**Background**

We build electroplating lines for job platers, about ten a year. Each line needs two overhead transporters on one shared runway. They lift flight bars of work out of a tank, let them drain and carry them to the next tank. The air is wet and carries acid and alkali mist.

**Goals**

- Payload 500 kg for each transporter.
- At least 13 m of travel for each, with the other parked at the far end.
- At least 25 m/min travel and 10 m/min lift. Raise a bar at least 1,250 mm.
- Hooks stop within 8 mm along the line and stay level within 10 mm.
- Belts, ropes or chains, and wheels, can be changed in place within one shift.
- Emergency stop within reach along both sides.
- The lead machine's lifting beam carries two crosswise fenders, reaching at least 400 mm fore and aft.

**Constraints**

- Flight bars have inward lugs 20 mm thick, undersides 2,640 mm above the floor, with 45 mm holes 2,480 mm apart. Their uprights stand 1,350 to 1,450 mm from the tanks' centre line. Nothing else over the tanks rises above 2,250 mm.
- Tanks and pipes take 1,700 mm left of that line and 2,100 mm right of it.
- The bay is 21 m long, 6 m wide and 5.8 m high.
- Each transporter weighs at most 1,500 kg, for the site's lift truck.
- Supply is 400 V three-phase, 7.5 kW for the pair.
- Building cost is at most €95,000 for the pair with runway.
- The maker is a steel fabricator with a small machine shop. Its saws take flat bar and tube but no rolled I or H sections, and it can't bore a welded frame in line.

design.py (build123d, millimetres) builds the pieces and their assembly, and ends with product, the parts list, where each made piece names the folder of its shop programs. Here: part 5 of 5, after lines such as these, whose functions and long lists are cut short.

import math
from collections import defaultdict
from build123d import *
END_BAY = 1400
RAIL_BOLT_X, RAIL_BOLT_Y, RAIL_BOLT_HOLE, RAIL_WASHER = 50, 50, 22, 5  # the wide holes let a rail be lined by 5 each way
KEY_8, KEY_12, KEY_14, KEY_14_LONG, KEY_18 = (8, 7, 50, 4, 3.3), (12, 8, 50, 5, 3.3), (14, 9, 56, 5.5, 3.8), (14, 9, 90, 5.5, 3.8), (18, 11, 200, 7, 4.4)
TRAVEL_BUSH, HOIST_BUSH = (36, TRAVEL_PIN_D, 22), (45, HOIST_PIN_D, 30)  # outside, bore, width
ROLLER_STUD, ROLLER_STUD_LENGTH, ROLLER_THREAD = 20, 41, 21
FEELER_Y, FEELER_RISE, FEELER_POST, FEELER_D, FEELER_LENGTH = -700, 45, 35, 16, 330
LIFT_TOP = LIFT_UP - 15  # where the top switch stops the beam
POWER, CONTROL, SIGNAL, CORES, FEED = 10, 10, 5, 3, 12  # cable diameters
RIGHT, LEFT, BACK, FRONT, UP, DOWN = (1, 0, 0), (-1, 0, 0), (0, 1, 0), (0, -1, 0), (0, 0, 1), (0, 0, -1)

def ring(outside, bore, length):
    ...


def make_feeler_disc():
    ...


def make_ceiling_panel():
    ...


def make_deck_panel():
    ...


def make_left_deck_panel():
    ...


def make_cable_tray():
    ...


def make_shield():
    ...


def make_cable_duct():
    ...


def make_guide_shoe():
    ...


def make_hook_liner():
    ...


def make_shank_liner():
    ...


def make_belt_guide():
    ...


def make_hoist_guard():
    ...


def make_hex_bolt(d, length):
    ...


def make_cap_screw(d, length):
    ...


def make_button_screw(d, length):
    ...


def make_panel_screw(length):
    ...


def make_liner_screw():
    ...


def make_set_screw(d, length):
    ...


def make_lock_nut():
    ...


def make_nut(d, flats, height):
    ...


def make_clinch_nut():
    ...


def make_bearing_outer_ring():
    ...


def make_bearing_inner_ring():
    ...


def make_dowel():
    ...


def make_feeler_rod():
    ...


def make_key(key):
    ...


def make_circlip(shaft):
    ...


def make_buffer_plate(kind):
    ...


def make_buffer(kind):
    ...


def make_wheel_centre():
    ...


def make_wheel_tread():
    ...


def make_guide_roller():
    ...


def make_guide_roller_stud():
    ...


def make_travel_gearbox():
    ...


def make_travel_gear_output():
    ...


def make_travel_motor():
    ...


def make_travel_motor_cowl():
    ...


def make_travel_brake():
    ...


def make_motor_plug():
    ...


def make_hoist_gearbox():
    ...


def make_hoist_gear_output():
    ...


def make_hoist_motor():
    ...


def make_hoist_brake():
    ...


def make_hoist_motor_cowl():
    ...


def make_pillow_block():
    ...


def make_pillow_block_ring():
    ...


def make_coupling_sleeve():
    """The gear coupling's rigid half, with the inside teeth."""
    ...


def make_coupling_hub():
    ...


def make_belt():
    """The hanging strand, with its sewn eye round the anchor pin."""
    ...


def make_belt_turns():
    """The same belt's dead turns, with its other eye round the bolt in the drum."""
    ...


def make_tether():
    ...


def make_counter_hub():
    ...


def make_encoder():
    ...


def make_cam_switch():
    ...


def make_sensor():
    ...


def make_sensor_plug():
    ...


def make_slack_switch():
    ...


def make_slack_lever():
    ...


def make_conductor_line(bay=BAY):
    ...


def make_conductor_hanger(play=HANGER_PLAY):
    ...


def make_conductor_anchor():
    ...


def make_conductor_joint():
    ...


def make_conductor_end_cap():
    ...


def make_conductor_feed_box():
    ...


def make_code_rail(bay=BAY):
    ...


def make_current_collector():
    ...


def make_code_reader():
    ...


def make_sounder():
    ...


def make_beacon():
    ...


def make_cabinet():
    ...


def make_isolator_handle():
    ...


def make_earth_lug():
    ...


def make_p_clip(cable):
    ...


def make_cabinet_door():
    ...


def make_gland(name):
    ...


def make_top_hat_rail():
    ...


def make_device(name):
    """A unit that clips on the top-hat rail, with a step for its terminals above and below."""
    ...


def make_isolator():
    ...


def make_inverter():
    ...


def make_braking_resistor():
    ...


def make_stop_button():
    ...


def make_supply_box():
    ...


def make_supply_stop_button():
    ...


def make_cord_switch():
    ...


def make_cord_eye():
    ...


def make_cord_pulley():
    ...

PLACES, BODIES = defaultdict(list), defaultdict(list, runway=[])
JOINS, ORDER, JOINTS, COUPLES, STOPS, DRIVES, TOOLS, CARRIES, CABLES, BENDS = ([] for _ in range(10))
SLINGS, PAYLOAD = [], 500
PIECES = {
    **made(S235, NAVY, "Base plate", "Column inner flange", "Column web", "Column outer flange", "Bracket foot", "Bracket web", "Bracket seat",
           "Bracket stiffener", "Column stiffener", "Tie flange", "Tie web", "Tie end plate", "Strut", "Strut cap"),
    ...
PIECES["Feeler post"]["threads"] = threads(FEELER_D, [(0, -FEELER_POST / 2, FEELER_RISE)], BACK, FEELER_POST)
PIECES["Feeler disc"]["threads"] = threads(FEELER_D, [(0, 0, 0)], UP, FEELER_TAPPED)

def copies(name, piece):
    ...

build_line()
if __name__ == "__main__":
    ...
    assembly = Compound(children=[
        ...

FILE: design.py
        *copies("Ceiling panel", make_ceiling_panel()),  # Ceiling panel
        *copies("Deck panel", make_deck_panel()),  # Deck panel
        *copies("Left deck panel", make_left_deck_panel()),  # Left deck panel
        *copies("Shield", make_shield()),  # Shield
        *copies("Hoist guard", make_hoist_guard()),  # Hoist guard
        *copies("Hook liner", make_hook_liner()),  # Hook liner
        *copies("Shank liner", make_shank_liner()),  # Shank liner
        *copies("Feeler disc", make_feeler_disc()),  # Feeler disc
        *copies("Cable duct", make_cable_duct()),  # Cable duct
        *copies("Cable tray", make_cable_tray()),  # Cable tray
        *copies("Guide shoe", make_guide_shoe()),  # Guide shoe
        *copies("Belt guide", make_belt_guide()),  # Belt guide
        *copies("Bolt M6x16", make_hex_bolt(6, 16)),  # Bolt M6x16
        *copies("Bolt M8x16", make_hex_bolt(8, 16)),  # Bolt M8x16
        *copies("Bolt M12x25", make_hex_bolt(12, 25)),  # Bolt M12x25
        *copies("Bolt M12x60", make_hex_bolt(12, 60)),  # Bolt M12x60
        *copies("Bolt M12x80", make_hex_bolt(12, 80)),  # Bolt M12x80
        *copies("Bolt M16x30", make_hex_bolt(16, 30)),  # Bolt M16x30
        *copies("Bolt M16x50", make_hex_bolt(16, 50)),  # Bolt M16x50
        *copies("Screw M8x16", make_cap_screw(8, 16)),  # Screw M8x16
        *copies("Screw M8x40", make_cap_screw(8, 40)),  # Screw M8x40
        *copies("Screw M12x25", make_cap_screw(12, 25)),  # Screw M12x25
        *copies("Screw M12x35", make_cap_screw(12, 35)),  # Screw M12x35
        *copies("Screw M12x40", make_cap_screw(12, 40)),  # Screw M12x40
        *copies("Screw M12x160", make_cap_screw(12, 160)),  # Screw M12x160
        *copies("Screw M6x10", make_button_screw(6, 10)),  # Screw M6x10
        *copies("Screw M6x12", make_button_screw(6, 12)),  # Screw M6x12
        *copies("Bar screw", make_cap_screw(6, 12)),  # Bar screw
        *copies("Liner screw", make_liner_screw()),  # Liner screw
        *copies("Set screw M4x6", make_set_screw(4, 6)),  # Set screw M4x6
        *copies("Set screw M10x12", make_set_screw(10, 12)),  # Set screw M10x12
        *copies("Lock nut M12", make_lock_nut()),  # Lock nut M12
        *copies("Feeler nut", make_nut(FEELER_D, 24, 14.8)),  # Feeler nut
        *copies("Feeler rod", make_feeler_rod()),  # Feeler rod
        *copies("Washer M8", ring(16, 8.4, 1.6)),  # Washer M8
        *copies("Washer M12", ring(24, 13, 2.5)),  # Washer M12
        *copies("Washer M16", ring(30, 17, 3)),  # Washer M16
        *copies("Washer M20", ring(37, 21, 3)),  # Washer M20
        *copies("Rail washer", ring(35, 13, RAIL_WASHER)),  # Rail washer
        *copies("Sealing washer", ring(14, 8.7, 1)),  # Sealing washer
        *copies("Clinch nut", make_clinch_nut()),  # Clinch nut
        *copies("P-clip 5", make_p_clip(SIGNAL)),  # P-clip 5
        *copies("P-clip 12", make_p_clip(FEED)),  # P-clip 12
        *copies("Earth screw", make_button_screw(6, 10)),  # Earth screw
        *copies("Earth nut", make_nut(6, 10, 5.2)),  # Earth nut
        *copies("Earth lug", make_earth_lug()),  # Earth lug
        *copies("Dowel", make_dowel()),  # Dowel
        *copies("Guide roller", make_guide_roller()),  # Guide roller
        *copies("Guide roller stud", make_guide_roller_stud()),  # Guide roller stud
        *copies("Guide roller nut", make_nut(ROLLER_STUD, 30, 10)),  # Guide roller nut
        *copies("Panel screw", make_panel_screw(12)),  # Panel screw
        *copies("Long panel screw", make_panel_screw(25)),  # Long panel screw
        *copies("Key 8x50", make_key(KEY_8)),  # Key 8x50
        *copies("Key 12x50", make_key(KEY_12)),  # Key 12x50
        *copies("Key 14x56", make_key(KEY_14)),  # Key 14x56
        *copies("Key 14x90", make_key(KEY_14_LONG)),  # Key 14x90
        *copies("Key 18x200", make_key(KEY_18)),  # Key 18x200
        *copies("Circlip 30", make_circlip(30)),  # Circlip 30
        *copies("Circlip 50", make_circlip(50)),  # Circlip 50
        *copies("Travel buffer plate", make_buffer_plate("Travel")),  # Travel buffer plate
        *copies("Lift buffer plate", make_buffer_plate("Lift")),  # Lift buffer plate
        *copies("Travel buffer", make_buffer("Travel")),  # Travel buffer
        *copies("Lift buffer", make_buffer("Lift")),  # Lift buffer
        *copies("Wheel centre", make_wheel_centre()),  # Wheel centre
        *copies("Wheel tread", make_wheel_tread()),  # Wheel tread
        *copies("Axle bearing outer ring", make_bearing_outer_ring()),  # Axle bearing outer ring
        *copies("Axle bearing inner ring", make_bearing_inner_ring()),  # Axle bearing inner ring
        *copies("Travel gearbox", make_travel_gearbox()),  # Travel gearbox
        *copies("Travel gear output", make_travel_gear_output()),  # Travel gear output
        *copies("Travel motor", make_travel_motor()),  # Travel motor
        *copies("Travel brake", make_travel_brake()),  # Travel brake
        *copies("Travel motor cowl", make_travel_motor_cowl()),  # Travel motor cowl
        *copies("Travel torque bush", ring(*TRAVEL_BUSH)),  # Travel torque bush
        *copies("Travel motor plug", make_motor_plug()),  # Travel motor plug
        *copies("Hoist gearbox", make_hoist_gearbox()),  # Hoist gearbox
        *copies("Hoist gear output", make_hoist_gear_output()),  # Hoist gear output
        *copies("Hoist motor", make_hoist_motor()),  # Hoist motor
        *copies("Hoist brake", make_hoist_brake()),  # Hoist brake
        *copies("Hoist motor cowl", make_hoist_motor_cowl()),  # Hoist motor cowl
        *copies("Hoist torque bush", ring(*HOIST_BUSH)),  # Hoist torque bush
        *copies("Hoist motor plug", make_motor_plug()),  # Hoist motor plug
        *copies("Pillow block", make_pillow_block()),  # Pillow block
        *copies("Pillow block inner ring", make_pillow_block_ring()),  # Pillow block inner ring
        *copies("Coupling hub", make_coupling_hub()),  # Coupling hub
        *copies("Coupling sleeve", make_coupling_sleeve()),  # Coupling sleeve
        *copies("Belt", make_belt()),  # Belt
        *copies("Belt turns", make_belt_turns()),  # Belt turns
        *copies("Encoder", make_encoder()),  # Encoder
        *copies("Encoder hub", make_counter_hub()),  # Encoder hub
        *copies("Cam switch", make_cam_switch()),  # Cam switch
        *copies("Cam switch hub", make_counter_hub()),  # Cam switch hub
        *copies("Encoder tether", make_tether()),  # Encoder tether
        *copies("Cam switch tether", make_tether()),  # Cam switch tether
        *copies("Slack switch", make_slack_switch()),  # Slack switch
        *copies("Slack lever", make_slack_lever()),  # Slack lever
        *copies("Travel limit switch", make_sensor()),  # Travel limit switch
        *copies("Limit sensor", make_sensor()),  # Limit sensor
        *copies("Ultrasonic sensor", make_sensor()),  # Ultrasonic sensor
        *copies("Sensor nut", make_nut(18, 24, 4)),  # Sensor nut
        *copies("Sensor plug", make_sensor_plug()),  # Sensor plug
        *copies("Conductor line", make_conductor_line()),  # Conductor line
        *copies("End conductor line", make_conductor_line(END_BAY)),  # End conductor line
        *copies("Conductor hanger", make_conductor_hanger()),  # Conductor hanger
        *copies("Conductor anchor", make_conductor_anchor()),  # Conductor anchor
        *copies("Conductor joint", make_conductor_joint()),  # Conductor joint
        *copies("Code rail", make_code_rail()),  # Code rail
        *copies("End code rail", make_code_rail(END_BAY)),  # End code rail
        *copies("Conductor feed box", make_conductor_feed_box()),  # Conductor feed box
        *copies("Conductor end cap", make_conductor_end_cap()),  # Conductor end cap
        *copies("Current collector", make_current_collector()),  # Current collector
        *copies("Code reader", make_code_reader()),  # Code reader
        *copies("Sounder", make_sounder()),  # Sounder
        *copies("Beacon", make_beacon()),  # Beacon
        *copies("Cabinet", make_cabinet()),  # Cabinet
        *copies("Cabinet door", make_cabinet_door()),  # Cabinet door
        *copies("Gland M20", make_gland("Gland M20")),  # Gland M20
        *copies("Gland M16", make_gland("Gland M16")),  # Gland M16
        *copies("Top-hat rail", make_top_hat_rail()),  # Top-hat rail
        *copies("Hoist inverter", make_inverter()),  # Hoist inverter
        *copies("Travel inverter", make_inverter()),  # Travel inverter
        *copies("Power supply", make_device("Power supply")),  # Power supply
        *copies("Remote IO", make_device("Remote IO")),  # Remote IO
        *copies("Isolator", make_isolator()),  # Isolator
        *copies("Isolator handle", make_isolator_handle()),  # Isolator handle
        *copies("Hoist breaker", make_device("Hoist breaker")),  # Hoist breaker
        *copies("Travel breaker", make_device("Travel breaker")),  # Travel breaker
        *copies("Control breaker", make_device("Control breaker")),  # Control breaker
        *copies("Safety relay", make_device("Safety relay")),  # Safety relay
        *copies("Line contactor", make_device("Line contactor")),  # Line contactor
        *copies("Terminal row", make_device("Terminal row")),  # Terminal row
        *copies("Braking resistor", make_braking_resistor()),  # Braking resistor
        *copies("Stop button", make_stop_button()),  # Stop button
        *copies("Stop button nut", ring(29, 22, 6)),  # Stop button nut
        *copies("Supply box", make_supply_box()),  # Supply box
        *copies("Supply stop button", make_supply_stop_button()),  # Supply stop button
        *copies("Cord switch", make_cord_switch()),  # Cord switch
        *copies("Cord eye", make_cord_eye()),  # Cord eye
        *copies("Cord pulley", make_cord_pulley()),  # Cord pulley
    ])

    product = {
        "name": "Electroplating line transporters on their runway",
        "yearly": 10,
        "pieces": PIECES,
        "bodies": BODIES,
        "joins": JOINS,  # welds are MAG fillets, but plugs on the drum shells' tabs
        "joints": JOINTS,
        "stops": STOPS,
        "couples": COUPLES,
        "slings": SLINGS,
        "bends": BENDS,
        "drives": DRIVES,
        "tools": TOOLS,
        "carries": CARRIES,
        # Conductor line, nine poles: three phases, earth, two for the line computer's bus, two stop channels and their 0 V
        # Rails of each transporter:
        #   400 V 3~ 50 Hz, 8 A (9 A peak): supply box - conductor line - collector - "feed" 4 x 2.5 + 5 x 0.5 mm2 - isolator - two line contactors in series -
        #     C13 - "hoist supply" - hoist inverter, and C6 - "travel supply" - travel inverter, 4 x 1.5 mm2 each; isolator - C2 - power supply
        #   24 V DC, 2.5 A: power supply - remote I/O, safety relay, contactor coils, sensors, sounder
        #   180 V DC, 1 A fuse: a rectifier on the mains side of each inverter - brake cores of its two motor cables
        #   Earth: supply box - first column; conductor line - "feed" - terminals - mounting plate, by "earth" to the bridge, by a core to each inverter, motor and resistor
        # Travel motors, 2 x 1.1 A, on the 3.2 A inverter; hoist motors, 2 x 2.6 A, on the 7.3 A one, whose torque reading is the load limiter
        #   and which caps them at their rated torque, 7.4 N m each, to spare the coupling keys when a bar snags
        # Each motor cable is screened, with 4 x 1 mm2 for the motor and two pairs of 0.5 mm2 for its brake and thermistor
        # Each inverter lifts its own brakes once its motors carry the torque, and drops them when it stops or trips
        # Braking resistors: each inverter's chopper, by a screened 1000 V lead, 3 x 1.5 mm2 with earth and a pair for the thermal cut-out
        # Encoder and code reader: SSI ports of the remote I/O, by "encoder" and "reader". Sounder and beacon: its outputs, by "beacon"
        # "top" and "bottom": inputs of the remote I/O alone. It tells the two stop lugs apart by the encoder, slows the hoist at the first,
        #   and at the second drops the output that frees that direction, which "hoist control" takes to the inverter's limit input
        # "left slack", "right slack" (in series with the output that frees lowering) and the distance sensors "ahead" and "behind": terminals,
        #   and from there both to the remote I/O and, by "hoist control" and "travel control", to the inverters' limit inputs, which bar that direction without the bus
        # Floor stop: the pull cord and the supply box's button open the safety relay in that box, which has its own 24 V; its two pulsed outputs
        #   run through the stop poles and "feed" to the isolated input of each transporter's safety relay, so that a bridge between poles trips it
        # That relay also takes the cabinet's button, "cam switch", "travel limit" and the resistors' cut-outs. It takes the torque off both inverters
        #   and drops both contactors, whose mirror contacts it reads back; either contactor alone closes all four brakes
        "cables": CABLES,
        "order": ORDER,
        "show": [
            {"move": {"front lift": LIFT_TOP, "rear travel": 1200}, "seconds": 1.5},
            {"move": {"front travel": -950, "rear lift": LIFT_TOP}, "seconds": 1.5},
            {"move": {"front lift": 0, "rear travel": 3400}, "seconds": 1.5},
            {"move": {"front travel": 0, "rear lift": 0}, "seconds": 1.5},
            {"move": {"rear travel": 0}, "seconds": 1.5},
        ],
        "stands": False,
        "mounted": [f"Base plate-{k + 1}" for k in range(len(PLACES["Base plate"]))],
        "spec": {"grams": (2 * 1200 + 6000) * 1000, "volts": 400, "watts": 7500,
                 "loads": [{"on": "End stop face-1", "newtons": 10000, "way": list(FRONT)},  # a laden transporter at full speed, on each buffer
                           {"on": "Stop lug-1", "newtons": 9000, "way": list(DOWN)},  # the empty beam run into the upper buffers at full speed and peak torque
                           {"on": "Guide foot-1", "newtons": 5300, "way": list(DOWN)}]},  # the laden beam set down at full speed
    }
